Kick-off: compact twin-rod air cylinder with position switch

A firm that hires out modular assembly and test stations needs a small double-acting twin-rod air cylinder to push, lift, clamp and stop parts. Between hires its fitters strip the stations and rebuild them in another layout. Customers run them hard, with dust and chips about. We plan 5,000 a year, as a middle-priced product.

What it must do:
- Stroke 20 mm, never less and at most 1 mm more. A fitter can shorten it by at least 4 mm at the retracted end.
- 491 N push and 378 N pull at 5 bar, taken as area times pressure. Supply up to 10 bar, proof 15 bar.
- Carry 0.7 kg of tooling with the rods horizontal, at up to 500 mm/s.
- Free twist of the tooling face no more than 0.5 degrees each way when new.
- Signal either end of the stroke, as set by the fitter, to a 24 V DC controller input. This must also work on a steel bracket.
- Work from -10 to 60 °C.
- Seals changed with hand tools.

What it must fit:
- Body at most 85 mm wide and 35 mm thick; 115 mm long overall when retracted. The switch may stand 12 mm off the body, its cable aside. Mass at most 0.8 kg.
- Brackets with M4 screws in two pairs about one centre, 66 mm apart across the cylinder and 50 mm apart along it. Either broad face may lie on the bracket.
- Tooling with M4 screws, 66 mm apart on the front and 56 mm apart on the upper and lower edges.
- M5 air fittings to ISO 16030, with both hoses coming from the same side.

We have our own machining, assembly and leak testing. Outside firms supply castings, sheet metal, plastics, rubber, extrusions, forgings, powder metal, springs, electronics and surface treatment.

The designer's answer:

**What the forces fix**

At 5 bar, 491 N needs 982 mm² of piston and 378 N needs 756 mm² on the rod side. At 10 bar the push is 982 N and the pull 756 N. The bare moving parts should weigh about 0.3 kg. With 0.7 kg of tooling at 500 mm/s they carry 0.5 x 1.0 x 0.5² = 0.13 J into each end stop.

**Two pistons, because one is too thick**

One piston with two guide rods would need a 35.4 mm bore, and the body may be only 35 mm thick. Two 25 mm bores give the same 982 mm² in a body 30 thick and 73 wide. Both rods then push and guide, and a plate across their ends stops them turning.

Rods of 12 mm leave 756 mm². With 14 mm rods the pull drops to 337 N. The bores lie 34 apart, which leaves a 9 mm web for bolts, air passages and the stroke adjuster.

**Guiding the plate**

Each rod runs directly in a long front cover of anodised 6061, with about 16 mm of plain bore. A pressed bush would add a part and a fit to each cover. Rods are hard chromed, and a combined seal and wiper keeps chips out. A split acetal ring on each piston is the second support.

Fully out, 7 N at the plate's front acts 54 mm ahead of the guide. That is 377 N mm on two rods, and 6 x 188 / (12 x 16²) gives 0.4 MPa at the guide's ends, so wear will set the limit. Before coating, a rod has 0.04 mm of radial play in its cover and the cover 0.05 in the body. The twist is 0.09 / 17 rad, or 0.30 degrees each way.

The plate is steel, 10 thick, because its M4 threads will see many tooling changes. A 10 mm recess across its back takes flats on the rods, so the rods cannot turn as the M6 screws are tightened.

**Closing the bores**

Screwed end flanges would add their thickness to the length and a row of tapped holes to each end. I step each bore up to 26 mm and trap the cover between the step and a circlip. This comes apart with pliers. At proof pressure a rear clip carries 1.5 MPa x 531 mm² = 796 N on a 50 mm² groove wall, or 16 MPa.

The rear O-ring has to pass the circlip groove on its way in. The mouth and the groove's inner edge therefore have rounded 20 degree lead-ins.

**Air from one side**

Each M5 port opens into the near bore, and a 3.6 mm drilling carries on through the web to the far one. At 500 mm/s the far piston needs 245 cm³/s, which is 24 m/s through that hole. Front covers and pistons are relieved to 22 mm at the ports, so air can enter at both ends of travel.

**End stops and the shortened stroke**

TPU rings take the blows at both ends of the full stroke, which is 20.5 mm. To shorten it, an M6 screw in the front web meets the plate. A screw through a back cover would need a seal and would stop only one piston.

The screw sits 6 mm above the rods. Level with them, only 0.4 mm of wall would remain beside the circlip grooves; here it is 1.4. The price is a tilting moment of 756 N x 6 mm at 10 bar, which loads the guides with about 100 N. A full blow on the stop makes that about 250 for a moment.

An acetal tip small enough for the screw's hexagon would take only about 40 mJ at 5 bar, and full tooling would have to be throttled to about 280 mm/s. So a TPU tip, 16 across and 4 thick, sits on a flange of the screw and meets the plate, which stands 13.5 mm off the body to make room. With the screw home the tip stands 0.5 mm clear. I estimate that full tooling at 500 mm/s and 10 bar squeezes the rear rings by just over 0.4 mm, so the tip should stay out of it. Screwed out 5.5 mm, the screw shortens the stroke by 5 and keeps 5.5 mm of thread in the body.

**Sensing through the wall**

A limit switch at the plate would stand in the chips and need its own bracket. I use a ring magnet on one piston and a potted reed switch outside. The magnet's rod is stainless 304, so that it doesn't draw off the field; the other is C45, which is cheaper.

Dovetail grooves run along both broad faces and the side away from the ports, so one stays free in any mounting. The centre bolt heads sink 7.5 mm, below the groove's floor, and the switch slides over them. In the least favourable groove, on steel, I estimate 2.3 mT at the reed, which closes at 1.7. The lead leaves the fixed switch, so no cable or hose moves with the plate.

**Making 5,000 a year**

- The body is an extrusion in 6063-T6. The year needs about 410 m, and the die gives both bores and all three dovetails. Milled from solid, each dovetail would be a separate cut. Cross holes are drilled before the bores are finished, so that no burr meets a seal. Honing and hard anodising follow.
- Covers, pistons, magnet holders, rods and stop screw are turned. Their grooves and steps suit bar work, and castings would still need them cut. The stop screw's hexagon is milled below its flange.
- The plate is milled from flat bar and nickel plated.
- Bumpers, wear rings, stop tip and switch case are moulded. The switch's nut is pressed and sintered, since its section is constant.
- Seals, O-rings, circlips, screws, magnet, reed and lamp are bought.

**Assembly and service**

Holder and piston go on each rod with sealant, and the rod's end is riveted over. Front covers and clips go in first, then the pistons from the rear, then back covers and clips. The stop screw goes in before the plate. The plate's screws are tightened after one stroke has aligned the rods.

For new seals the fitter takes off the plate, the stop screw with its lock nut, which overlaps the front covers, and all four clips. Pushing the rods back drives out the back covers, and the front covers are then pushed out forwards. A cone in the rod's thread leads its flats through the rod seal on refitting; it isn't in the model yet.

**Check against the brief**

- Stroke: 20.5 mm as drawn, against 20 to 21; not shown until part tolerances and ring squeeze (0.15 mm at the rear at 10 bar) are added up. Shortening: met, 5 mm.
- Force: met, 491 and 378 N by area.
- Proof at 15 bar: to be tested. The thinnest bore wall is 1.25 mm, at the outer bolt holes; 1.5 x 12.5 / 1.25 gives 15 MPa there.
- 0.7 kg at 500 mm/s: to be tested, at full stroke and with the stroke shortened. From the rear rings' 5 kN/mm I reckon 5 x 201 / 251 x 2.7 / 4 = 2.7 kN/mm for the stop tip. A blow of 0.13 J on top of the pull at 10 bar then squeezes it by 0.7 mm: 130 + 756 x 0.7 and 2,700 x 0.7² / 2 both come to about 660 N mm. The peak is 1.9 kN, or 9.4 MPa against 8.5 on the rear rings. The tip must pass a test at that blow before release.
- Twist: met when new, 0.30 degrees each way.
- Size: met, 73 x 30 body, 105.5 long, switch 10.5 proud.
- Mass: met by estimate, under 0.7 kg.
- Bracket, tooling and air connections: met, with four bolt holes at 66 and 50 mm sunk from both faces, M4 threads at 66 and 56, and both M5 ports on one side.
- Switch, also on steel: to be tested.
- -10 to 60 °C: to be tested.
- Hard use in dust and chips: to be tested for wear of guides and seals.
- Seal change with hand tools: open until the cone is drawn and supplied; the rest takes a hexagon key, two 10 mm spanners and circlip pliers.
- Price: not costed.

Weak spots that I accept: 0.95 mm of metal between the rear air passage and a centre bolt hole, and 1 mm outside the plate's front M4 threads. Still open is the less than 0.1 mm in hand between bumper squeeze and stop tip: if tolerances take more, the tip must be shortened. An outer bolt crosses the side groove, so a switch there must be fed in from the end that it serves. Nothing stops the adjuster from being screwed right out, so the body still needs a mark that allows at most 5.5 mm between lock nut and screw head.

design.py (build123d, millimetres) builds the pieces and their assembly, and ends with product, the parts list, where each made piece names the folder of its shop programs. Its other words: bodies: what moves as one, the first standing still; joins: how the copies of a body hold; joints: a tree, each at 0 in the pose drawn; after: joints that move first; holds_by: the pair that keeps a setting, or hand, or load; flexible: thin and springy; stops: copies that meet at the end of a range; cables: drawn only; order: each copy with the way it comes from, and how far; show: about six seconds of the product at work; stands: false if it is held, hung or bolted down; mounted: what a wall, door or bench holds; set: formed after fitting; comes_out: pulls right out; in_place: wound, tied or threaded where it sits; carries: the load of its use; yearly: how many are made in a year; spec: the ratings, loads, sizes and flows of such a product; drives: what moves each axis; tools: tool points with their payload. Part 1 of 2:

FILE: design.py
"""Twin-rod air cylinder, 25 bore, 20 stroke, with its reed switch.

x runs along the rods from the body's front face to the rear, the ports look to -y and the switch hangs underneath.
Round pieces are built about z, with z = 0 at the end that looks to the plate.
"""

import math

from build123d import *


# Body
BODY_L, BODY_W, BODY_H = 82, 73, 30
STROKE = 20
TRAVEL = STROKE + 0.5  # the stroke is sold as 20 +1/0, and the stop screw can only shorten it
BORE, ROD_PITCH = 25, 34
SEAT_D = 26  # both ends of each bore are stepped up for the covers
FRONT_SEAT, REAR_SEAT = 11.5, 8  # depths of those steps
LEAD_IN = 30  # slope of the lead-ins
MOUTH_CHAMFER = 0.4
RING_LEAD_IN, RING_LEAD_ROUND = 20, 1  # lead-ins to ISO 3601-2 for the back O-rings, at the rear mouths and again behind the circlip grooves
CLIP_GROOVE_D, CLIP_GROOVE_W, CLIP_EDGE = 27.2, 1.3, 1.8  # groove to DIN 472 for a 26 bore
PORT_X = (27, 70)
PORT_D, PORT_PITCH, PORT_CORE = 5, 0.8, 4.2  # M5 x 0.8 air ports to ISO 16030
PORT_THREAD = 6.2  # to the tap's tip, which leaves 4.6 of full thread
PASSAGE_D = 3.6  # each port opens straight into the near bore, and this, the thinnest drill that reaches, goes on through the web
BOLT_D = 4.5  # clearance for M4 bolts to ISO 273
SIDE_BOLT_X, SIDE_BOLT_PITCH = 40, 66
SIDE_SINK_D, SIDE_SINK_DEPTH = 7.8, 4.5  # these counterbores break through the narrow sides
WEB_BOLT_X, WEB_SINK_D, WEB_SINK_DEPTH = (15, 65), 7.5, 7.5
SLOT_MOUTH, SLOT_LIP, SLOT_UNDERCUT, SLOT_DEPTH = 10, 1, 1.4, 3.2  # dovetail grooves for switches

# End plate
PLATE_T, PLATE_W, PLATE_H = 10, 72, 29
PLATE_GAP = 13.5  # room for lock nut, stop screw's head and 4 of stop tip
PLATE_CHAMFER = 0.3
RECESS_W, RECESS_DEPTH = 10, 1
RECESS_CHAMFER, RECESS_CHAMFER_L, RECESS_RUN_OUT = 0.3, 14, 0.8  # at each rod; with the flats' chamfers it turns in a rod that is 12 degrees off
TIP_SEAT_W = 18  # the recess's floor is widened for the whole face of the stop tip, with the plate either way up
ROD_BOLT_D, ROD_SINK_D, ROD_SINK_DEPTH = 6.6, 11, 6.5  # for ISO 4762 M6
TOOL_D, TOOL_PITCH, TOOL_CORE = 4, 0.7, 3.3  # M4 for the user's tooling
FACE_HOLE_PITCH, EDGE_HOLE_PITCH = 66, 56
EDGE_THREAD, EDGE_DEPTH = 7.4, 9  # to the tap's tip, which leaves 6 of full thread

# Rods
ROD_NOMINAL = 12
ROD_D = ROD_NOMINAL - 0.08  # room for chrome, anodising and grease
FLATS_AF, FLATS_L = RECESS_W - 0.1, RECESS_DEPTH + 0.1
ROD_CHAMFER = 0.3  # leads the rod into its seal, and its flats into the plate's recess
M6, M6_PITCH, M6_CORE = 6, 1, 5
CAP_D, CAP_H, CAP_L, CAP_KEY, CAP_SOCKET = 10, 6, 12, 5, 3.3  # ISO 4762 M6 x 12
ROD_THREAD, ROD_DRILL = 12, 15
SPIGOT_NOMINAL = 8
SPIGOT_D = SPIGOT_NOMINAL - 0.04  # anaerobic sealant fills the gap to the piston and makes it air-tight
RIVET_DEPTH = 2  # the spigot's end is riveted into a 60 degree countersink

# Covers
COVER_FIT = 0.1
COVER_FLOAT = 0.2  # a cover goes so much past its place to let the circlip in; the air holds it out against the clip
BACK_NOSE_D = BORE - 0.5  # clear of the bore, so that the seat alone centres the back cover
FRONT_COVER_L, BACK_COVER_L = 23.5, 7
NOSE_D, NOSE_L = 22, 2.2  # covers and pistons are relieved under the ports
O_CORD, O_GROOVE_W, O_GROOVE_DEPTH = 1.5, 2, 1.2
FRONT_O_ID, BACK_O_ID = 22.5, 23.5
FRONT_O_AT, BACK_O_AT = (12.5, 18.5), 4.5
WIPER_MOUTH_D, WIPER_LIP = 15, 1.8
WIPER_GROOVE_D, WIPER_GROOVE_W = 19, 5
EDGE_BREAK = 0.3

# Piston group
HOLDER_L, HOLDER_FLANGE = 6, 2.2
HOLDER_HUB_D, HOLDER_BORE = 11.8, 8.1
MAGNET_OD, MAGNET_ID, MAGNET_T = 19, 12, 3  # closes the reed in any groove, either way round, on a steel base too; a larger ring would close it again in its reverse field
WASHER_OD, WASHER_T = 18, 1  # squeezed to 0.8, it spreads to 19
PISTON_D, PISTON_L, PISTON_TAIL = BORE - 0.5, 16, 2.6  # the tail keeps the rear seal off the port, with the bumper squeezed
PISTON_GROOVE_W = 3
CUP_GROOVE_D, CUP_AT, CUP_L = 19, (2.7, 10.7), 2.6
LIP_SQUEEZE = 0.25
WEAR_OD, WEAR_WALL, WEAR_W, WEAR_SPLIT = BORE - 0.2, 1.5, 2.8, 1.5
WEAR_AT = sum(CUP_AT) / 2
FRONT_BUMPER_OD, FRONT_BUMPER_ID, FRONT_BUMPER_T = 20, ROD_NOMINAL - 0.3, 2
POCKET_D, POCKET_DEPTH, POCKET_UNDERCUT_D = 14, 1.7, 15.2
REAR_BUMPER_OD, REAR_BUMPER_ID, REAR_BUMPER_RIM_D = POCKET_D + 0.2, 6, 15  # 95 Shore A; the pair's rate is about 5 kN a mm
UNDERCUT_W, RIM_T = 0.9, 0.7  # the rims of the rear bumpers and of the stop tip catch in undercuts

# Stroke adjuster
STOP_OFFSET = 6
STOP_RANGE = 5  # by which it shortens the stroke
TIP_GAP = 0.5  # screwed home, the tip stands so far off its seat and leaves the return to the rear bumpers
HEX_AF, HEX_H = 10, 4
STOP_FLANGE_D, STOP_HEAD_H = 16.6, 6  # a flange on the stop screw's hexagon backs the whole tip
STOP_SHANK = 15  # 5.5 stays in the web at the end of its range
STOP_RELIEF_D, STOP_RELIEF_W = 4.7, 1.3  # short relief to DIN 76-B; the thread runs out in it, so that the lock nut goes up to the head
STOP_THREAD = 12.5  # in the web
TIP_POCKET_D, TIP_POCKET_DEPTH, TIP_UNDERCUT_D = 6, 2.2, 7
TIP_BARB_D, TIP_LEAD_IN = 6.8, 0.5
TIP_FACE_D = 16  # 95 Shore A; any wider, a full blow would bulge it past the body's broad face
TIP_D, TIP_L = TIP_POCKET_D + 0.1, TIP_POCKET_DEPTH + PLATE_GAP + RECESS_DEPTH - TIP_GAP - HEX_H - STOP_HEAD_H

# Reed switch; its own z points away from the body, from the foot of its screw
SWITCH_X = 12
CASE_L, CASE_H, CASE_ROUND = 22, 8, 0.3
CASE_W, CASE_Y, CASE_WALL = 8, 7, 1
DRAFT = 0.5  # on the case's walls
LEAD_X, LAMP_X = -6.5, 6.25
BOSS_D, BOSS_H, BOSS_ROUND = 5, 2, 0.5
LEAD_D, LEAD_L = 3, 17
LEAD_BORE, CORE_D, CORE_WIRE, CORE_BARE, SHEATH_END = 2, 0.9, 0.5, 0.1, 0.5
SLEEVE_BORE, SLEEVE_WALL, SLEEVE_L, SLEEVE_FLANGE_D = 2.6, 0.25, 2.4, 4.6  # as crimped into the sheath; its flange takes a pull on the lead to the case
COLLAR_BORE, COLLAR_LIP, COLLAR_FLARE = 3.4, 0.8, 0.3  # the sleeve lies in the collar, and the lead bends over a round lip
PADS = {"brown": (-8.2, -0.9), "blue": (-4.2, -0.9)}  # on the board; 2.5 of insulation lies between the two poles
LAMP_D, LAMP_PROUD = 3, 0.45
LAMP_L, LAMP_DOME, LAMP_FLANGE_D, LAMP_FLANGE, LAMP_PITCH, LAMP_LEG = 5.2, 0.7, 3.8, 1, 2.54, 0.5
BOSS_PLAY = 0.2
LUG_W, LUG_REACH, LUG_H, LUG_ROUND, LUG_HOLE = 10, 4.4, 7.5, 1.5, 3.4
RAIL_H, RAIL_CHAMFER = 2, 0.3  # a rail each side of the nut runs between both lips of the groove, and stays in it with the screw loose
RIB_W, RIB_REACH, RIB_PITCH, INNER_ROUND = 0.8, 1, 3.4, 0.4  # four ribs carry the board
BOARD_L, BOARD_W, BOARD_T, BOARD_Z = 19.4, 5.5, 0.8, 4
PIN_HOLE, PIN_END = 0.9, 0.5  # plated holes, and what stands out of them
POUR_D, POUR_AT = 1.6, (-2.5, 0.9)  # lets the resin through the board
REED_D, REED_L, REED_WIRE, REED_PITCH, REED_LIFT = 2.2, 14, 0.5, 16.8, 1.5
REED_Y = 1.5  # along the board's edge toward the screw, 3 from the middle of the groove
CHIP_X, CHIP_Y, CHIP_ROOM = (2, 5.8), -1.75, (3, 1.5, 1.2)  # Zener diode and resistor, beside the reed
RESIN_LEVEL = 0.1  # short of the case's rim
M3, M3_PITCH, M3_CORE = 3, 0.5, 2.5
PAN_D, PAN_H, PAN_ROUND, PAN_L = 5.5, 2, 1, 8
SLOT_NUT_L, SLOT_NUT_FOOT = 6, 0.6
SLOT_PLAY = 0.2  # each side of nut and rails
TONGUE_W, TONGUE_H, TONGUE_PLAY = 4.6, 4, 0.3  # the nut's tongue rises along one lip into the lug and gives the screw 4.5 of thread
CLAMP_GAP = 0.5  # between nut and case, so that the screw draws the nut against the groove's lips

# Circlip DIN 472 26 x 1.2
CLIP_T, CLIP_LUG, CLIP_B, CLIP_HOLE, CLIP_GAP = 1.2, 4.7, 2.8, 2, 5.3

# Places, retracted
AXIS_Z = LEAD_L + CASE_H + BODY_H / 2
BORE_Y = (-ROD_PITCH / 2, ROD_PITCH / 2)
PLATE_X = -PLATE_GAP - PLATE_T
ROD_X = -PLATE_GAP - RECESS_DEPTH
FRONT_COVER_X = CLIP_EDGE + CLIP_T
BACK_COVER_X = BODY_L - CLIP_EDGE - CLIP_T - BACK_COVER_L
FRONT_BUMPER_X = FRONT_COVER_X + FRONT_COVER_L + TRAVEL
HOLDER_X = FRONT_BUMPER_X + FRONT_BUMPER_T
PISTON_X = HOLDER_X + HOLDER_L
MAGNET_X = PISTON_X - MAGNET_T / 2
ROD_SHOULDER = HOLDER_X - ROD_X
ROD_L = PISTON_X + PISTON_L - ROD_X
REAR_BUMPER_T = BACK_COVER_X + POCKET_DEPTH - PISTON_X - PISTON_L  # the piston rests on it
FRONT_HEAD_L = FRONT_SEAT - FRONT_COVER_X - COVER_FLOAT
BACK_STEP = BODY_L - REAR_SEAT - BACK_COVER_X + COVER_FLOAT
STOP_Z = AXIS_Z + STOP_OFFSET
NECK = SLOT_MOUTH / 2 - SLOT_PLAY
SWITCH_Y, SWITCH_Z = NECK - TONGUE_W / 2, AXIS_Z - BODY_H / 2
LAMP_Z = CASE_H + BOSS_H + LAMP_PROUD - LAMP_L
SLEEVE_Z = CASE_H - CASE_WALL - SLEEVE_WALL
LEAD_Z = SLEEVE_Z - SHEATH_END

SLOPE = math.tan(math.radians(LEAD_IN))
STEP_L = (SEAT_D - BORE) / 2 / SLOPE
RING_LEAD_L = MOUTH_CHAMFER / math.tan(math.radians(RING_LEAD_IN))
RING_LEAD_AT = (0, CLIP_EDGE + CLIP_GROOVE_W)
BACK_STEP_L = (SEAT_D - COVER_FIT - BACK_NOSE_D) / 2 / SLOPE
RIVET_D = SPIGOT_NOMINAL + 2 * RIVET_DEPTH * SLOPE
WEAR_GROOVE_D = WEAR_OD - 2 * WEAR_WALL
PINS = [*PADS.values(), *[(LAMP_X + side * LAMP_PITCH / 2, 0) for side in (-1, 1)], *[(side * REED_PITCH / 2, REED_Y) for side in (-1, 1)]]
ON_BOARD = Pos(0, CASE_Y, BOARD_Z) * Rot(X=180)  # places in the case
IN_LAMP_BOSS, IN_COLLAR, ON_LEAD = Pos(LAMP_X, CASE_Y, LAMP_Z), Pos(LEAD_X, CASE_Y, LEAD_Z), Pos(LEAD_X, CASE_Y, SLEEVE_Z)
ON_BASE = (Align.CENTER, Align.CENTER, Align.MIN)
UNDER_BASE = (Align.CENTER, Align.CENTER, Align.MAX)


def point_length(d, angle=140):
    return d / 2 / math.tan(math.radians(angle / 2))


def drilled(d, depth, angle=140):
    """A blind hole down from z = 0 that ends in the drill's point."""
    with BuildPart() as hole:
        with BuildSketch(Plane.XZ):
            Polygon((0, 0), (0, -depth - point_length(d, angle)), (d / 2, -depth), (d / 2, 0), align=None)
        revolve(axis=Axis.Z)
    return hole.part


def hexagon(af, height):
    """A hexagon on z = 0 with both faces chamfered at 30 degrees."""
    corner = af / math.sqrt(3) + 0.1
    drop = (corner - af / 2) * math.tan(math.radians(30))
    with BuildPart() as head:
        with BuildSketch(Plane.XZ):
            Polygon((0, 0), (af / 2, 0), (corner, drop), (corner, height - drop), (af / 2, height), (0, height), align=None)
        revolve(axis=Axis.Z)
        with BuildSketch():
            RegularPolygon(af / 2, 6, major_radius=False)
        extrude(amount=height, mode=Mode.INTERSECT)
    return head.part


def body_section():
    """The outside of the extrusion in (y, z): a switch groove in each broad face and in the side opposite the ports."""
    lip, root = SLOT_MOUTH / 2, SLOT_MOUTH / 2 + SLOT_UNDERCUT
    flank = [(lip, 0), (lip, SLOT_LIP), (root, SLOT_LIP + SLOT_UNDERCUT), (root, SLOT_DEPTH)]
    slot = [(-across, deep) for across, deep in flank] + flank[::-1]
    y, z = BODY_W / 2, BODY_H / 2
    return [(-y, -z), *[(a, -z + d) for a, d in slot], (y, -z), *[(y - d, a) for a, d in slot], (y, z), *[(-a, z - d) for a, d in slot], (-y, z)]


def bore_end(seat, lead_ins=()):
    """One end of a bore, down from z = 0: mouth, circlip groove, cover seat and the slope that stops the cover; an O-ring's lead-in starts at each depth of lead_ins."""
    r = SEAT_D / 2
    with BuildPart() as room:
        with BuildSketch(Plane.XZ) as section:
            Polygon((0, 0), (0, -seat - STEP_L), (BORE / 2, -seat - STEP_L), (r, -seat), (r, -MOUTH_CHAMFER / SLOPE), (r + MOUTH_CHAMFER, 0), align=None)
            with Locations((0, -CLIP_EDGE)):
                Rectangle(CLIP_GROOVE_D / 2, CLIP_GROOVE_W, align=(Align.MIN, Align.MAX))
            for depth in lead_ins:
                foot = (r, -depth - RING_LEAD_L)
                Polygon((r, -depth), foot, (r + MOUTH_CHAMFER, -depth), align=None)
                fillet(section.vertices().sort_by_distance(foot)[0], RING_LEAD_ROUND)
        revolve(axis=Axis.Z)
    return room.part


def make_body():
    front, rear = bore_end(FRONT_SEAT), bore_end(REAR_SEAT, RING_LEAD_AT)
    stop_core = drilled(M6_CORE, WEB_BOLT_X[0] - point_length(M6_CORE))
    with BuildPart() as body:
        with BuildSketch(Plane.YZ):
            Polygon(*body_section(), align=None)
            with Locations(*[(y, 0) for y in BORE_Y]):
                Circle(BORE / 2, mode=Mode.SUBTRACT)
        extrude(amount=BODY_L)
        with Locations(*[Plane((0, y, 0), z_dir=(-1, 0, 0)) for y in BORE_Y]):
            add(front, mode=Mode.SUBTRACT)
        with Locations(*[Plane((BODY_L, y, 0), z_dir=(1, 0, 0)) for y in BORE_Y]):
            add(rear, mode=Mode.SUBTRACT)
        # Mounting holes, counterbored from both broad faces
        for side in (-1, 1):
            with Locations(*[Plane((SIDE_BOLT_X, s * SIDE_BOLT_PITCH / 2, side * BODY_H / 2), z_dir=(0, 0, side)) for s in (-1, 1)]):
                CounterBoreHole(BOLT_D / 2, SIDE_SINK_D / 2, SIDE_SINK_DEPTH, BODY_H / 2)
            with Locations(*[Plane((x, 0, side * BODY_H / 2), z_dir=(0, 0, side)) for x in WEB_BOLT_X]):
                CounterBoreHole(BOLT_D / 2, WEB_SINK_D / 2, WEB_SINK_DEPTH, BODY_H / 2)
        # Ports and passages
        with Locations(*[Plane((x, -BODY_W / 2, 0), z_dir=(0, -1, 0)) for x in PORT_X]):
            Cylinder(PORT_D / 2, PORT_THREAD, align=UNDER_BASE, mode=Mode.SUBTRACT)
            Cylinder(PORT_CORE / 2, BODY_W / 2 + BORE_Y[0], align=UNDER_BASE, mode=Mode.SUBTRACT)
            Cylinder(PASSAGE_D / 2, BODY_W / 2 + BORE_Y[1], align=UNDER_BASE, mode=Mode.SUBTRACT)
        # Thread for the stop screw; its core runs out into the first mounting hole
        with Locations(Plane((0, 0, STOP_OFFSET), z_dir=(-1, 0, 0))):
            Cylinder(M6 / 2, STOP_THREAD, align=UNDER_BASE, mode=Mode.SUBTRACT)
            add(stop_core, mode=Mode.SUBTRACT)
    return body.part


def make_end_plate():
    """x = 0 is the front face."""
    edge_core = drilled(TOOL_CORE, EDGE_DEPTH)
    with BuildPart() as plate:
        with BuildSketch(Plane.YZ) as outline:
            Rectangle(PLATE_W, PLATE_H)
            chamfer(outline.vertices(), PLATE_CHAMFER)
        extrude(amount=PLATE_T)
        with BuildSketch(Plane.YZ.offset(PLATE_T)):
            Rectangle(PLATE_W, RECESS_W)
            Rectangle(TIP_SEAT_W, PLATE_H)
        extrude(amount=-RECESS_DEPTH, mode=Mode.SUBTRACT)
        with BuildSketch(Plane.YZ.offset(PLATE_T)):
            with Locations(*[(y, 0) for y in BORE_Y]):
                RectangleRounded(RECESS_CHAMFER_L, RECESS_W + 2 * RECESS_CHAMFER, RECESS_RUN_OUT)
        extrude(amount=-2 * RECESS_CHAMFER, taper=45, mode=Mode.SUBTRACT)
        with Locations(*[Plane((0, y, 0), z_dir=(-1, 0, 0)) for y in BORE_Y]):
            CounterBoreHole(ROD_BOLT_D / 2, ROD_SINK_D / 2, ROD_SINK_DEPTH, PLATE_T)
        with Locations(*[Plane((0, s * FACE_HOLE_PITCH / 2, 0), z_dir=(-1, 0, 0)) for s in (-1, 1)]):
            Hole(TOOL_D / 2)
        with Locations(*[Plane((PLATE_T / 2, s * EDGE_HOLE_PITCH / 2, side * PLATE_H / 2), z_dir=(0, 0, side)) for s in (-1, 1) for side in (-1, 1)]):
            Cylinder(TOOL_D / 2, EDGE_THREAD, align=UNDER_BASE, mode=Mode.SUBTRACT)
            add(edge_core, mode=Mode.SUBTRACT)
    return plate.part


def rod(tail):
    """A piston rod whose spigot ends in the (r, z) points of tail."""
    r, flat, core = ROD_D / 2, FLATS_AF / 2, drilled(M6_CORE, ROD_DRILL)
    with BuildPart() as part:
        with BuildSketch(Plane.XZ):
            Polygon((0, 0), (r - ROD_CHAMFER * SLOPE, 0), (r, ROD_CHAMFER), (r, ROD_SHOULDER), (SPIGOT_D / 2, ROD_SHOULDER), *tail, align=None)
        revolve(axis=Axis.Z)
        with Locations(Plane((0, 0, 0), z_dir=(0, 0, -1))):
            Cylinder(M6 / 2, ROD_THREAD, align=UNDER_BASE, mode=Mode.SUBTRACT)
            add(core, mode=Mode.SUBTRACT)
        with BuildSketch(Plane.XZ):
            Polygon((flat - ROD_CHAMFER, 0), (ROD_D, 0), (ROD_D, FLATS_L), (flat, FLATS_L), (flat, ROD_CHAMFER), align=None)
            mirror(about=Plane.YZ)
        extrude(amount=r, both=True, mode=Mode.SUBTRACT)
    return part.part


def make_steel_rod():
    return rod([(SPIGOT_D / 2, ROD_L - (RIVET_D - SPIGOT_D) / 2 / SLOPE), (RIVET_D / 2, ROD_L), (0, ROD_L)])


def make_stainless_rod():
    """The same form; being non-magnetic, it leaves the magnet's field to the switch."""
    return make_steel_rod()


def make_front_cover():
    head, sleeve, e = (SEAT_D - COVER_FIT) / 2, (BORE - COVER_FIT) / 2, EDGE_BREAK
    sleeve_l, guide, mouth = FRONT_COVER_L - NOSE_L, ROD_NOMINAL / 2, WIPER_MOUTH_D / 2
    with BuildPart() as cover:
        with BuildSketch(Plane.XZ):
            Polygon((mouth + e, 0), (head - e, 0), (head, e), (head, FRONT_HEAD_L), (sleeve, FRONT_HEAD_L + STEP_L), (sleeve, sleeve_l - MOUTH_CHAMFER / SLOPE),
                    (sleeve - MOUTH_CHAMFER, sleeve_l), (NOSE_D / 2, sleeve_l), (NOSE_D / 2, FRONT_COVER_L - e), (NOSE_D / 2 - e, FRONT_COVER_L),
                    (guide + MOUTH_CHAMFER, FRONT_COVER_L), (guide, FRONT_COVER_L - MOUTH_CHAMFER), (guide, WIPER_LIP + WIPER_GROOVE_W),
                    (WIPER_GROOVE_D / 2, WIPER_LIP + WIPER_GROOVE_W), (WIPER_GROOVE_D / 2, WIPER_LIP), (mouth, WIPER_LIP), (mouth, e), align=None)
            with Locations(*[(BORE / 2, z) for z in FRONT_O_AT]):
                Rectangle(2 * O_GROOVE_DEPTH, O_GROOVE_W, mode=Mode.SUBTRACT)
        revolve(axis=Axis.Z)
    return cover.part


def make_back_cover():
    head, nose, e = (SEAT_D - COVER_FIT) / 2, BACK_NOSE_D / 2, EDGE_BREAK
    with BuildPart() as cover:
        with BuildSketch(Plane.XZ):
            Polygon((0, POCKET_DEPTH + point_length(REAR_BUMPER_ID, 118)), (REAR_BUMPER_ID / 2, POCKET_DEPTH), (POCKET_D / 2, POCKET_DEPTH), (POCKET_D / 2, e),
                    (POCKET_D / 2 + e, 0), (nose - e, 0), (nose, e), (nose, BACK_STEP - BACK_STEP_L), (head, BACK_STEP), (head, BACK_COVER_L - e),
                    (head - e, BACK_COVER_L), (0, BACK_COVER_L), align=None)
            with Locations((SEAT_D / 2, BACK_O_AT)):
                Rectangle(2 * O_GROOVE_DEPTH, O_GROOVE_W, mode=Mode.SUBTRACT)
            with Locations((0, POCKET_DEPTH)):
                Rectangle(POCKET_UNDERCUT_D / 2, UNDERCUT_W, align=(Align.MIN, Align.MAX), mode=Mode.SUBTRACT)
        revolve(axis=Axis.Z)
    return cover.part


def make_piston():
    r, bore, e = PISTON_D / 2, SPIGOT_NOMINAL / 2, EDGE_BREAK
    skirt = PISTON_L - PISTON_TAIL
    with BuildPart() as piston:
        with BuildSketch(Plane.XZ):
            Polygon((bore + MOUTH_CHAMFER, 0), (r - e, 0), (r, e), (r, skirt - e), (r - e, skirt), (NOSE_D / 2, skirt), (NOSE_D / 2, PISTON_L - e), (NOSE_D / 2 - e, PISTON_L),
                    (RIVET_D / 2, PISTON_L), (bore, PISTON_L - RIVET_DEPTH), (bore, MOUTH_CHAMFER), align=None)
            with Locations(*[(CUP_GROOVE_D / 2, z) for z in CUP_AT], (WEAR_GROOVE_D / 2, WEAR_AT)):
                Rectangle(r, PISTON_GROOVE_W, align=(Align.MIN, Align.CENTER), mode=Mode.SUBTRACT)
        revolve(axis=Axis.Z)
    return piston.part


def make_magnet_holder():
    with BuildPart() as holder:
        Cylinder(PISTON_D / 2, HOLDER_FLANGE, align=ON_BASE)
        Cylinder(HOLDER_HUB_D / 2, HOLDER_L, align=ON_BASE)
        chamfer([*holder.edges().filter_by(GeomType.CIRCLE).group_by(SortBy.RADIUS)[-1], holder.edges().sort_by(Axis.Z)[-1]], EDGE_BREAK)
        with Locations(Plane((0, 0, 0), z_dir=(0, 0, -1))):
            CounterSinkHole(HOLDER_BORE / 2, HOLDER_BORE / 2 + MOUTH_CHAMFER, counter_sink_angle=90)
    return holder.part


def ring(outer, inner, thickness):
    with BuildPart() as part:
        with BuildSketch():
            Circle(outer / 2)
            Circle(inner / 2, mode=Mode.SUBTRACT)
        extrude(amount=thickness)
    return part.part


def make_magnet():
    return ring(MAGNET_OD, MAGNET_ID, MAGNET_T)


def make_magnet_washer():
    return ring(WASHER_OD, MAGNET_ID, WASHER_T)


def make_front_bumper():
    return ring(FRONT_BUMPER_OD, FRONT_BUMPER_ID, FRONT_BUMPER_T)


def make_rear_bumper():
    with BuildPart() as bumper:
        Cylinder(REAR_BUMPER_OD / 2, REAR_BUMPER_T, align=ON_BASE)
        Cylinder(REAR_BUMPER_RIM_D / 2, RIM_T, align=ON_BASE)
        Hole(REAR_BUMPER_ID / 2)
    return bumper.part


def make_wear_ring():
    with BuildPart() as band:
        with BuildSketch():
            Circle(WEAR_OD / 2)
            Circle(WEAR_GROOVE_D / 2, mode=Mode.SUBTRACT)
            Rectangle(WEAR_OD, WEAR_SPLIT, align=(Align.MIN, Align.CENTER), mode=Mode.SUBTRACT)
        extrude(amount=WEAR_W / 2, both=True)
    return band.part


def make_piston_seal():
    """U-cup, heel on z = 0, lips toward the pressure at +z, drawn as it is before fitting."""
    inner, outer = CUP_GROOVE_D / 2, BORE / 2
    middle = (inner + outer) / 2
    with BuildPart() as cup:
        with BuildSketch(Plane.XZ):
            Polygon((inner, 0), (outer - 0.3, 0), (outer - 0.3, 0.9), (outer + LIP_SQUEEZE, CUP_L - 0.4), (outer - 0.2, CUP_L), (middle + 0.7, CUP_L), (middle + 0.2, 1.2),
                    (middle - 0.3, 1.2), (middle - 0.7, CUP_L), (inner + 0.2, CUP_L), (inner - LIP_SQUEEZE, CUP_L - 0.4), (inner, 0.9), align=None)
        revolve(axis=Axis.Z)
    return cup.part


def make_rod_seal():
    """U-cup and wiper in one: heel on z = 0, sealing lips at +z, wiper lip at -z."""
    inner, outer, length = ROD_D / 2, WIPER_GROOVE_D / 2, WIPER_GROOVE_W - 0.4
    middle = (inner + outer) / 2
    with BuildPart() as seal:
        with BuildSketch(Plane.XZ):
            Polygon((inner - 0.1, -1.5), (inner + 0.5, -1.5), (inner + 1.3, 0), (outer, 0), (outer, 2.4), (outer + LIP_SQUEEZE, length - 0.5), (outer - 0.2, length),
                    (middle + 0.8, length), (middle + 0.3, 2.4), (middle - 0.3, 2.4), (middle - 0.8, length), (inner + 0.2, length), (inner - LIP_SQUEEZE, length - 0.5),
                    (inner + 0.3, 2), (inner + 0.3, 0), align=None)
        revolve(axis=Axis.Z)
    return seal.part


def o_ring(inner):
    with BuildPart() as part:
        Torus((inner + O_CORD) / 2, O_CORD / 2)
    return part.part


def make_front_o_ring():
    return o_ring(FRONT_O_ID)


def make_back_o_ring():
    return o_ring(BACK_O_ID)


def make_circlip():
    outer = CLIP_GROOVE_D / 2
    reach, across = outer - CLIP_LUG + CLIP_HOLE, CLIP_GAP / 2 + CLIP_HOLE
    turn = math.asin(across / reach)
    with BuildPart() as clip:
        with BuildSketch() as flat:
            Circle(outer + CLIP_B)
            with Locations((0, -0.2 * CLIP_B)):
                Circle(outer - 0.8 * CLIP_B, mode=Mode.SUBTRACT)  # the ring thins toward its lugs
            with Locations(Rot(Z=math.degrees(turn))):
                with Locations((-CLIP_GAP / 4, -outer)):
                    Rectangle(2 * CLIP_HOLE + CLIP_GAP / 2, 2 * CLIP_LUG)
            mirror(about=Plane.YZ)
            Circle(outer, mode=Mode.INTERSECT)
            Rectangle(CLIP_GAP, 2 * outer, align=(Align.CENTER, Align.MAX), mode=Mode.SUBTRACT)
            fillet(flat.vertices(), 0.2 * CLIP_B)
            with Locations(*[(side * across, -reach * math.cos(turn)) for side in (-1, 1)]):
                Circle(CLIP_HOLE / 2, mode=Mode.SUBTRACT)  # for the pliers
        extrude(amount=CLIP_T)
    return clip.part


def make_plate_screw():
    with BuildPart() as screw:
        Cylinder(CAP_D / 2, CAP_H, align=ON_BASE)
        Cylinder(M6 / 2, CAP_L, align=UNDER_BASE)
        ends = screw.edges().filter_by(GeomType.CIRCLE).sort_by(Axis.Z)
        chamfer([ends[0], ends[-1]], M6 / 10)
        with BuildSketch(Plane.XY.offset(CAP_H)):
            RegularPolygon(CAP_KEY / 2, 6, major_radius=False)
        extrude(amount=-CAP_SOCKET, mode=Mode.SUBTRACT)
    return screw.part


def make_stop_screw():
    """The head stands on z = 0 and the shank points to -z."""
    head = hexagon(HEX_AF, HEX_H)
    seat, undercut, floor = TIP_POCKET_D / 2, TIP_UNDERCUT_D / 2, STOP_HEAD_H - TIP_POCKET_DEPTH
    with BuildPart() as screw:
        with Locations((0, 0, HEX_H)):
            Cylinder(STOP_FLANGE_D / 2, STOP_HEAD_H - HEX_H, align=ON_BASE)
        chamfer(screw.edges().filter_by(GeomType.CIRCLE), EDGE_BREAK)
        add(head)
        Cylinder(STOP_RELIEF_D / 2, STOP_RELIEF_W, align=UNDER_BASE)
        with Locations((0, 0, -STOP_RELIEF_W)):
            Cylinder(M6 / 2, STOP_SHANK - STOP_RELIEF_W, align=UNDER_BASE)
        chamfer(screw.edges().sort_by(Axis.Z)[0], (M6 - STOP_RELIEF_D) / 2)
        with BuildSketch(Plane.XZ):  # the tip's seat
            Polygon((0, floor), (undercut, floor), (undercut, floor + UNDERCUT_W), (seat, floor + UNDERCUT_W), (seat, STOP_HEAD_H - EDGE_BREAK),
                    (seat + EDGE_BREAK * SLOPE, STOP_HEAD_H), (0, STOP_HEAD_H), align=None)
        revolve(axis=Axis.Z, mode=Mode.SUBTRACT)
    return screw.part


def make_stop_tip():
    r, barb, face = TIP_D / 2, TIP_BARB_D / 2, TIP_FACE_D / 2
    with BuildPart() as tip:
        with BuildSketch(Plane.XZ):
            Polygon((0, 0), (barb - TIP_LEAD_IN * SLOPE, 0), (barb, TIP_LEAD_IN), (barb, RIM_T), (r, RIM_T), (r, TIP_POCKET_DEPTH),
                    (face, TIP_POCKET_DEPTH), (face, TIP_L), (0, TIP_L), align=None)
        revolve(axis=Axis.Z)
    return tip.part


def make_lock_nut():
    blank = hexagon(HEX_AF, HEX_H)
    with BuildPart() as nut:
        add(blank)
        Hole(M6 / 2)
    return nut.part


def case_room():
    """The hollow of the switch case, open toward the body; the board lies on the ribs at its ends."""
    length, width = CASE_L - 2 * CASE_WALL, CASE_W - 2 * CASE_WALL
    with BuildPart() as room:
        with BuildSketch():
            with Locations((0, CASE_Y)):
                RectangleRounded(length, width, INNER_ROUND)
        extrude(amount=CASE_H - CASE_WALL, taper=DRAFT)
        fillet(room.edges().group_by(Axis.Z)[-1], INNER_ROUND - 0.1)
        with Locations((LEAD_X, CASE_Y)):
            Cylinder(COLLAR_BORE / 2, CASE_H + BOSS_H - COLLAR_LIP, align=ON_BASE)
        with Locations((0, CASE_Y, BOARD_Z)):
            with GridLocations(length, RIB_PITCH, 2, 2):
                Box(2 * RIB_REACH, RIB_W, CASE_H, align=ON_BASE, mode=Mode.SUBTRACT)
    return room.part


def lug_room():
    """The pocket for the nut's tongue, and the screw's hole."""
    with BuildPart() as room:
        with BuildSketch():
            RectangleRounded(SLOT_NUT_L + 2 * SLOT_PLAY, TONGUE_W + 2 * TONGUE_PLAY, INNER_ROUND)
        extrude(amount=TONGUE_H + CLAMP_GAP, taper=DRAFT)
        fillet(room.edges().group_by(Axis.Z)[-1], INNER_ROUND - 0.1)
        with BuildSketch():
            Circle(LUG_HOLE / 2)
        extrude(amount=LUG_H, taper=DRAFT)
    return room.part


def case_outside():
    """Block, lug, bosses and rails, with the bores for lead and lamp."""
    inset = CASE_H * math.tan(math.radians(DRAFT))
    near, far, end = CASE_Y - CASE_W / 2, CASE_Y + CASE_W / 2, CASE_L / 2
    with BuildPart() as case:
        with BuildSketch(Plane.YZ) as section:
            Polygon((near, 0), (far, 0), (far - inset, CASE_H), (near + inset, CASE_H), align=None)
            fillet(section.vertices().filter_by(lambda v: v.X > CASE_Y or v.Y > 0), CASE_ROUND)
        extrude(amount=end, both=True)
        with BuildSketch(Plane.XZ):
            Polygon((-end, 0), (end, 0), (end - inset, CASE_H), (inset - end, CASE_H), align=None)
        extrude(amount=CASE_L, both=True, mode=Mode.INTERSECT)
        with BuildSketch() as lug:
            with Locations((0, -LUG_REACH)):
                Rectangle(LUG_W, LUG_REACH + CASE_Y, align=(Align.CENTER, Align.MIN))
            fillet(lug.vertices().group_by(Axis.Y)[0], LUG_ROUND)
        extrude(amount=LUG_H, taper=DRAFT)
        roots = case.edges().filter_by_position(Axis.Y, near, near + inset).filter_by(lambda e: abs(abs(e.center().X) - LUG_W / 2) < inset and e.length > LUG_H / 2)
        fillet(roots, INNER_ROUND)
        with BuildSketch() as rails:  # under the walls, from the lip beneath the lug to the lip beneath the block
            nut, lug_lip, block_lip = SLOT_NUT_L / 2 + SLOT_PLAY, SWITCH_Y - NECK, SWITCH_Y + NECK
            Polygon((nut, lug_lip), (LUG_W / 2, lug_lip), (LUG_W / 2, near), (end, near), (end, block_lip), (end - CASE_WALL, block_lip),
                    (end - CASE_WALL, near + CASE_WALL), (nut, near + CASE_WALL), align=None)
            fillet(rails.vertices().filter_by(lambda v: abs(v.Y - near) > CASE_WALL / 2), INNER_ROUND)
            mirror(about=Plane.YZ)
        extrude(amount=-RAIL_H)
        chamfer(case.edges().group_by(Axis.Z)[0], RAIL_CHAMFER)
        with Locations((LEAD_X, CASE_Y, CASE_H), (LAMP_X, CASE_Y, CASE_H)):
            Cylinder(BOSS_D / 2, BOSS_H, align=ON_BASE)
        fillet(case.edges().group_by(Axis.Z)[-1], BOSS_ROUND)
        with Locations((LEAD_X, CASE_Y, CASE_H + BOSS_H)):
            Hole((LEAD_D + BOSS_PLAY) / 2, BOSS_H + CASE_WALL)
        fillet(case.edges().group_by(Axis.Z)[-1].sort_by(SortBy.RADIUS)[0], COLLAR_FLARE)
        with Locations((LAMP_X, CASE_Y, CASE_H + BOSS_H)):
            Hole((LAMP_D + BOSS_PLAY) / 2, BOSS_H + CASE_WALL)
    return case.part


def make_switch_case():
    outside, rooms = case_outside(), [case_room(), lug_room()]
    with BuildPart() as case:
        add(outside)
        for room in rooms:
            add(room, mode=Mode.SUBTRACT)
    return case.part


def make_switch_board():
    """The reed's side is up; lead and lamp come from below."""
    with BuildPart() as board:
        with BuildSketch():
            Rectangle(BOARD_L, BOARD_W)
            with Locations(*PINS):
                Circle(PIN_HOLE / 2, mode=Mode.SUBTRACT)
            with Locations(POUR_AT):
                Circle(POUR_D / 2, mode=Mode.SUBTRACT)
        extrude(amount=BOARD_T)
    return board.part


def make_reed():
    """Glass reed contact with its wires bent down through the board, whose underside is z = 0."""
    x, z = REED_PITCH / 2, BOARD_T + REED_LIFT
    with BuildPart() as reed:
        with Locations((0, 0, z)):
            Cylinder(REED_D / 2, REED_L, rotation=(0, 90, 0))
        fillet(reed.edges().filter_by(GeomType.CIRCLE), REED_D / 3)
        with BuildLine(Plane.XZ) as wire:
            FilletPolyline((-x, -PIN_END), (-x, z), (x, z), (x, -PIN_END), radius=REED_WIRE)
        with BuildSketch(Plane((-x, 0, -PIN_END))):
            Circle(REED_WIRE / 2)
        sweep(path=wire.line)
    return reed.part


def make_lamp():
    """3 mm LED; its flange stands on z = 0 and its legs are cut off behind the board."""
    r, flange = LAMP_D / 2, LAMP_FLANGE_D / 2
    with BuildPart() as lamp:
        with BuildSketch(Plane.XZ):
            with BuildLine():
                Polyline((0, LAMP_L), (0, 0), (flange, 0), (flange, LAMP_FLANGE), (r, LAMP_FLANGE), (r, LAMP_L - LAMP_DOME))
                TangentArc((0, LAMP_L), (r, LAMP_L - LAMP_DOME), tangent=(1, 0))
            make_face()
        revolve(axis=Axis.Z)
        with GridLocations(LAMP_PITCH, 0, 2, 1):
            Box(LAMP_LEG, LAMP_LEG, LAMP_Z - BOARD_Z + BOARD_T + PIN_END, align=UNDER_BASE)
    return lamp.part


def core_ends(pad_x, pad_y):
    """Where a core leaves the sheath and where its insulation ends, over its pad, from the middle of the sheath's inner end."""
    return Vector(math.copysign(LEAD_BORE / 4, pad_x - LEAD_X), 0, 0), Vector(pad_x - LEAD_X, -pad_y, BOARD_Z + CORE_BARE - LEAD_Z)


def make_lead():
    """The two-core lead, cut short. The crimp closes its sheath on the cores, whose bare ends stand in the board's holes."""
    r, neck, bore = LEAD_D / 2, SLEEVE_BORE / 2, LEAD_BORE / 2
    crimp, length = SHEATH_END + SLEEVE_L, CASE_H + LEAD_L - LEAD_Z
    with BuildPart() as lead:
        with BuildSketch(Plane.XZ):
            Polygon((0, 0), (r, 0), (r, SHEATH_END), (neck, SHEATH_END), (neck, crimp), (r, crimp), (r, length), (bore, length), (bore, crimp), (0, crimp), align=None)
        revolve(axis=Axis.Z)
        for pad in PADS.values():
            start, end = core_ends(*pad)
            with BuildLine() as way:
                bend = TangentArc(start, (start + end) / 2, tangent=(0, 0, -1))
                TangentArc(bend @ 1, end, tangent=bend % 1)
            with BuildSketch(Plane(start)):
                Circle(CORE_D / 2)
            sweep(path=way.line)
            with Locations(end):
                Cylinder(CORE_WIRE / 2, CORE_BARE + BOARD_T + PIN_END, align=UNDER_BASE)
    return lead.part


def make_crimp_sleeve():
    with BuildPart() as sleeve:
        Cylinder(SLEEVE_FLANGE_D / 2, SLEEVE_WALL, align=ON_BASE)
        Cylinder(SLEEVE_BORE / 2 + SLEEVE_WALL, SLEEVE_L, align=ON_BASE)
        Hole(SLEEVE_BORE / 2)
    return sleeve.part


def make_potting():
    """The resin that fills the case round the board, its parts and the lead; the sleeve's flange shuts it out of the collar."""
    room = case_room()
    cast_in = [ON_BOARD * make_switch_board(), ON_BOARD * Pos(0, REED_Y) * make_reed(), IN_LAMP_BOSS * make_lamp(), IN_COLLAR * make_lead(), ON_LEAD * make_crimp_sleeve()]
    with BuildPart() as resin:
        add(room)
        split(bisect_by=Plane.XY.offset(RESIN_LEVEL), keep=Keep.TOP)
        with Locations(ON_LEAD):
            Cylinder(COLLAR_BORE / 2, CASE_H, align=ON_BASE, mode=Mode.SUBTRACT)
        with Locations(*[ON_BOARD * Pos(pin) for pin in PINS]):  # solder fills the board's holes
            Cylinder(PIN_HOLE / 2, BOARD_T, align=ON_BASE, mode=Mode.SUBTRACT)
        for part in cast_in:
            add(part, mode=Mode.SUBTRACT)
        with Locations(*[(x, CASE_Y - CHIP_Y, BOARD_Z - BOARD_T) for x in CHIP_X]):
            Box(*CHIP_ROOM, align=UNDER_BASE, mode=Mode.SUBTRACT)
    return resin.part


def make_switch_screw():
    """JIS B 1111 pan head screw M3 x 8, cross recess."""
    with BuildPart() as screw:
        Cylinder(PAN_D / 2, PAN_H, align=ON_BASE)
        fillet(screw.edges().sort_by(Axis.Z)[-1], PAN_ROUND)
        Cylinder(M3 / 2, PAN_L, align=UNDER_BASE)
        for plane in (Plane.XZ, Plane.YZ):
            with BuildSketch(plane):
                Polygon((-1.6, PAN_H), (-0.5, 0.3), (0.5, 0.3), (1.6, PAN_H), align=None)
            extrude(amount=0.35, both=True, mode=Mode.SUBTRACT)
    return screw.part


def slot_nut_section():
    """In (y, z), with the screw at y = 0 and the body's face at z = 0: the flanks bear under the groove's lips, and the neck keeps it from turning."""
    tongue, under_lip = TONGUE_W / 2, SLOT_PLAY - SLOT_LIP
    root, toe = NECK + SLOT_UNDERCUT, under_lip - SLOT_UNDERCUT
    flank = [(root, toe - SLOT_NUT_FOOT), (root, toe), (NECK, under_lip)]
    top = [(SWITCH_Y + NECK, -CLAMP_GAP), (tongue, -CLAMP_GAP), (tongue, TONGUE_H), (-tongue, TONGUE_H)]
    return [(SWITCH_Y + y, z) for y, z in flank] + top + [(SWITCH_Y - y, z) for y, z in flank[::-1]]


def make_slot_nut():
    with BuildPart() as nut:
        with BuildSketch(Plane.YZ):
            Polygon(*slot_nut_section(), align=None)
        extrude(amount=SLOT_NUT_L / 2, both=True)
        Hole(M3 / 2)
    return nut.part


def rearward(x, y, z=AXIS_Z):
    """The place of a round piece whose z points to the rear."""
    return Pos(x, y, z) * Rot(Y=90)


def forward(x, y, z=AXIS_Z):
    """The place of a round piece whose z points to the plate; a hexagon has its flats up and down."""
    return Pos(x, y, z) * Rot(Y=-90) * Rot(Z=90)

SWITCH = Pos(SWITCH_X, SWITCH_Y, SWITCH_Z) * Rot(X=180)

if __name__ == "__main__":
    front_cover, back_cover, circlip = make_front_cover(), make_back_cover(), make_circlip()
    rod_seal, front_o_ring, back_o_ring = make_rod_seal(), make_front_o_ring(), make_back_o_ring()
    piston, holder, piston_seal, wear_ring = make_piston(), make_magnet_holder(), make_piston_seal(), make_wear_ring()
    front_bumper, rear_bumper, plate_screw = make_front_bumper(), make_rear_bumper(), make_plate_screw()
    assembly = Compound(children=[
        Pos(0, 0, AXIS_Z) * make_body(),  # Body-1
        *[rearward(FRONT_COVER_X, y) * front_cover for y in BORE_Y],  # Front cover
        *[rearward(FRONT_COVER_X + WIPER_LIP, y) * rod_seal for y in BORE_Y],  # Rod seal
        *[rearward(FRONT_COVER_X + at, y) * front_o_ring for y in BORE_Y for at in FRONT_O_AT],  # Front O-ring
        *[rearward(BACK_COVER_X, y) * back_cover for y in BORE_Y],  # Back cover
        *[rearward(BACK_COVER_X + BACK_O_AT, y) * back_o_ring for y in BORE_Y],  # Back O-ring
        *[forward(BACK_COVER_X + POCKET_DEPTH, y) * rear_bumper for y in BORE_Y],  # Rear bumper
        *[rearward(x, y) * Rot(Z=math.copysign(90, y) + 90) * circlip for x in (CLIP_EDGE, BACK_COVER_X + BACK_COVER_L) for y in BORE_Y],  # Circlip
        Pos(PLATE_X, 0, AXIS_Z) * make_end_plate(),  # End plate-1
        *[forward(PLATE_X + ROD_SINK_DEPTH, y) * plate_screw for y in BORE_Y],  # Plate screw
        rearward(ROD_X, BORE_Y[0]) * make_steel_rod(),  # Steel rod-1
        rearward(ROD_X, BORE_Y[1]) * make_stainless_rod(),  # Stainless rod-1
        *[rearward(FRONT_BUMPER_X, y) * front_bumper for y in BORE_Y],  # Front bumper
        *[rearward(HOLDER_X, y) * holder for y in BORE_Y],  # Magnet holder
        forward(PISTON_X - MAGNET_T, BORE_Y[1]) * make_magnet_washer(),  # Magnet washer-1
        forward(PISTON_X, BORE_Y[1]) * make_magnet(),  # Magnet-1
        *[rearward(PISTON_X, y) * piston for y in BORE_Y],  # Piston
        *[forward(PISTON_X + CUP_AT[0] + PISTON_GROOVE_W / 2, y) * piston_seal for y in BORE_Y],  # Piston seal
        *[rearward(PISTON_X + CUP_AT[1] - PISTON_GROOVE_W / 2, y) * piston_seal for y in BORE_Y],  # Piston seal
        *[rearward(PISTON_X + WEAR_AT, y) * Rot(Z=180) * wear_ring for y in BORE_Y],  # Wear ring
        forward(0, 0, STOP_Z) * make_lock_nut(),  # Lock nut-1
        forward(-HEX_H, 0, STOP_Z) * make_stop_screw(),  # Stop screw-1
        forward(TIP_POCKET_DEPTH - HEX_H - STOP_HEAD_H, 0, STOP_Z) * make_stop_tip(),  # Stop tip-1
        SWITCH * make_switch_case(),  # Switch case-1
        SWITCH * ON_BOARD * make_switch_board(),  # Switch board-1
        SWITCH * ON_BOARD * Pos(0, REED_Y) * make_reed(),  # Reed contact-1
        SWITCH * IN_LAMP_BOSS * make_lamp(),  # Lamp-1
        SWITCH * IN_COLLAR * make_lead(),  # Lead-1
        SWITCH * ON_LEAD * make_crimp_sleeve(),  # Crimp sleeve-1
        SWITCH * make_potting(),  # Potting-1
        SWITCH * Pos(0, 0, LUG_H) * make_switch_screw(),  # Switch screw-1
        SWITCH * make_slot_nut(),  # Slot nut-1
    ])


def thread(male, d, pitch, start, end):
    return {"male": male, "d": d, "pitch": pitch, "from": start, "to": end}


def both(*names):
    return [f"{name}-{n}" for name in names for n in (1, 2)]


def core(pad):
    """One core of the lead, from its pad to the cut end."""
    in_sheath, on_pad = (SWITCH * IN_COLLAR * Pos(end) for end in core_ends(*pad))
    return [["switch", list(place), DOWN] for place in (on_pad.position, in_sheath.position, (in_sheath.position.X, in_sheath.position.Y, 0))]


def piston_group(n, rod_copy, on_holder=()):
    return {"group": f"piston {n}", "steps": [
        {"put": [f"Piston-{n}"]},
        *[{"put": [copy], "from": FRONT, "travel": 10} for copy in on_holder],
        {"put": [f"Magnet holder-{n}"], "from": FRONT, "travel": 10},
        {"put": [rod_copy], "from": FRONT, "travel": 25},
        {"put": [f"Piston seal-{n}"], "from": REAR, "travel": 16},
        {"put": [f"Wear ring-{n}"], "from": REAR, "travel": 12},
        {"put": [f"Piston seal-{n + 2}"], "from": REAR, "travel": 8},
        {"put": [f"Front bumper-{n}"], "from": FRONT, "travel": 67}]}


def front_cover_group(n):
    return {"group": f"front cover {n}", "steps": [
        {"put": [f"Front cover-{n}"]},
        {"put": [f"Rod seal-{n}"], "from": FRONT, "travel": 10},
        {"put": [f"Front O-ring-{2 * n - 1}"], "from": REAR, "travel": 15},
        {"put": [f"Front O-ring-{2 * n}"], "from": REAR, "travel": 10}]}


def back_cover_group(n):
    return {"group": f"back cover {n}", "steps": [
        {"put": [f"Back cover-{n}"]},
        {"put": [f"Back O-ring-{n}"], "from": FRONT, "travel": 8},
        {"put": [f"Rear bumper-{n}"], "from": FRONT, "travel": 4}]}


FRONT, REAR, UP, DOWN = [-1, 0, 0], [1, 0, 0], [0, 0, 1], [0, 0, -1]
RODS = ["Steel rod-1", "Stainless rod-1"]
STOP_TURN = 360 * (TIP_GAP + STOP_RANGE) / M6_PITCH
SWITCH_AHEAD = 6  # the reed closes within 8.5 of the magnet (6 on a steel base); set so far beyond the magnet's end place, it signals the last 2.5 of the stroke
PUSH_AREA = 2 * math.pi * BORE ** 2 / 4
PULL_AREA = PUSH_AREA - 2 * math.pi * ROD_NOMINAL ** 2 / 4
RATED_BAR, MOST_BAR, PROOF_BAR = 5, 10, 15
PUSH, PULL, MOST_PUSH = (round(area * bar / 10) for area, bar in ((PUSH_AREA, RATED_BAR), (PULL_AREA, RATED_BAR), (PUSH_AREA, MOST_BAR)))  # 491, 378 and 982 N
SIDE_LOAD = 7
ANODISED, GREY_PLASTIC = "#bebeb4 anodised aluminium", "#bebeb4 plastic"
NBR = {"material": "rubber NBR", "finish": "black rubber"}

product = {
    "name": "Twin-rod pneumatic cylinder, 25 bore, 20 stroke, with reed switch",
    "yearly": 5000,  # of this bore and stroke
    "pieces": {
        "Body": {"folder": "body", "material": "aluminium 6063-T6", "finish": ANODISED,
                 "threads": [thread(False, M6, M6_PITCH, [0, 0, STOP_OFFSET], [STOP_THREAD, 0, STOP_OFFSET]),
                             *[thread(False, PORT_D, PORT_PITCH, [x, -BODY_W / 2, 0], [x, PORT_THREAD - BODY_W / 2, 0]) for x in PORT_X]]},
        "End plate": {"folder": "end_plate", "material": "free-cutting steel 11SMnPb30", "finish": "nickel"},
        "Steel rod": {"folder": "steel_rod", "material": "steel C45", "finish": "chrome", "set": True},
        "Stainless rod": {"folder": "stainless_rod", "material": "stainless steel 304", "finish": "chrome", "set": True},
        "Front cover": {"folder": "front_cover", "material": "aluminium 6061-T6", "finish": ANODISED},
        "Back cover": {"folder": "back_cover", "material": "aluminium 6061-T6", "finish": ANODISED},
        "Piston": {"folder": "piston", "material": "aluminium 6061-T6", "finish": "aluminium"},
        "Magnet holder": {"folder": "magnet_holder", "material": "aluminium 6061-T6", "finish": "aluminium"},
        "Magnet washer": {"folder": "magnet_washer", **NBR},
        "Wear ring": {"folder": "wear_ring", "material": "acetal (POM)", "finish": "white plastic", "flexible": True},
        "Front bumper": {"folder": "front_bumper", "material": "TPU", "finish": "#d8b040 plastic"},
        "Rear bumper": {"folder": "rear_bumper", "material": "TPU", "finish": "#d8b040 plastic"},
        "Stop screw": {"folder": "stop_screw", "material": "free-cutting steel 11SMnPb30", "finish": "nickel",
                       "threads": [thread(True, M6, M6_PITCH, [0, 0, -STOP_RELIEF_W], [0, 0, -STOP_SHANK])]},
        "Stop tip": {"folder": "stop_tip", "material": "TPU", "finish": "#d8b040 plastic"},
        "Switch case": {"folder": "switch_case", "material": "PA6-GF30 V0", "finish": GREY_PLASTIC},
        "Switch board": {"folder": "switch_board", "material": "FR4", "finish": "green plastic"},
        "Slot nut": {"folder": "slot_nut", "material": "sintered stainless steel", "finish": "stainless steel"},
        "Plate screw": {"bought": "ISO4762 M6x12"},
        "Lock nut": {"bought": "hexagon lock nut M6, 10 across flats, 4 thick", "material": "mild steel", "finish": "nickel", "grams": 1.8,
                     "threads": [thread(False, M6, M6_PITCH, [0, 0, 0], [0, 0, HEX_H])]},
        "Circlip": {"bought": "bore circlip DIN 472 26 x 1.2, groove 27.2 x 1.3", "material": "spring steel", "finish": "blackened spring steel", "grams": 1.6, "flexible": True},
        "Rod seal": {"bought": "pneumatic rod lip seal with wiper 12 x 19 x 4.6, NBR, 16 bar", "grams": 0.9, **NBR},
        "Piston seal": {"bought": "pneumatic piston lip seal, U-cup 25 x 19 x 2.6, NBR, 16 bar", "grams": 0.5, **NBR},
        "Front O-ring": {"bought": "ORING 22.5x1.5", **NBR},
        "Back O-ring": {"bought": "ORING 23.5x1.5", **NBR},
        "Magnet": {"bought": "ring magnet 19 x 12 x 3, magnetised along, neodymium N42", "material": "neodymium magnet", "finish": "nickel", "grams": 3.8},
        "Reed contact": {"bought": "glass reed contact 14 x 2.2, normally open, 250 V 10 W, closes at 1.7 mT", "material": "glass", "finish": "clear", "grams": 0.1},
        "Lamp": {"bought": "red LED 3 mm, clear lens, 2 V 20 mA", "material": "epoxy", "finish": "clear", "grams": 0.1},
        "Lead": {"bought": "PVC sensor cable 2 x 0.14 mm2, 3 mm, 300 V", "material": "PVC", "finish": "#c8c8c0 plastic", "grams": 0.2},
        "Crimp sleeve": {"bought": "flanged crimp sleeve for 3 mm cable, 2.4 long, brass", "material": "brass", "finish": "brass", "grams": 0.07},
        "Potting": {"bought": "epoxy potting resin", "material": "epoxy", "finish": "black plastic", "grams": 0.8},
        "Switch screw": {"bought": "pan head screw JIS B 1111 M3 x 8, cross recess, with locking patch", "material": "mild steel", "finish": "nickel", "grams": 0.7,
                         "threads": [thread(True, M3, M3_PITCH, [0, 0, 0], [0, 0, -PAN_L])]},
    },
    "bodies": {
        "frame": ["Body-1"],
        "slide": ["End plate-1", *RODS, "Magnet-1", "Magnet washer-1", "Piston seal-3", "Piston seal-4",
                  *both("Plate screw", "Front bumper", "Magnet holder", "Piston", "Piston seal", "Wear ring")],
        "stop": ["Stop screw-1", "Stop tip-1"],
        "lock": ["Lock nut-1"],
        "switch": ["Switch case-1", "Switch board-1", "Reed contact-1", "Lamp-1", "Lead-1", "Crimp sleeve-1", "Potting-1", "Switch screw-1", "Slot nut-1"],
    },
    "joins": [
        *[[rod_copy, f"Piston-{n}", how] for n, rod_copy in enumerate(RODS, 1) for how in ("glue", "stake")],  # the sealant seals, and shoulder and rivet head carry the load
        *[[f"Front bumper-{n}", rod_copy, "press"] for n, rod_copy in enumerate(RODS, 1)],
        *[[f"Rear bumper-{n}", f"Back cover-{n}", "press"] for n in (1, 2)],  # until the rim catches
        *[[f"Plate screw-{n}", rod_copy, "glue"] for n, rod_copy in enumerate(RODS, 1)],  # thread locker
        *[[f"Circlip-{n}", "Body-1", "snap"] for n in (1, 2, 3, 4)],
        ["Stop tip-1", "Stop screw-1", "press"],  # until the barb catches
        *[[copy, "Switch board-1", "solder"] for copy in ("Lamp-1", "Reed contact-1", "Lead-1")],
        ["Crimp sleeve-1", "Lead-1", "crimp"],
        *[["Potting-1", copy, "glue"] for copy in ("Switch case-1", "Switch board-1", "Lead-1")],
    ],
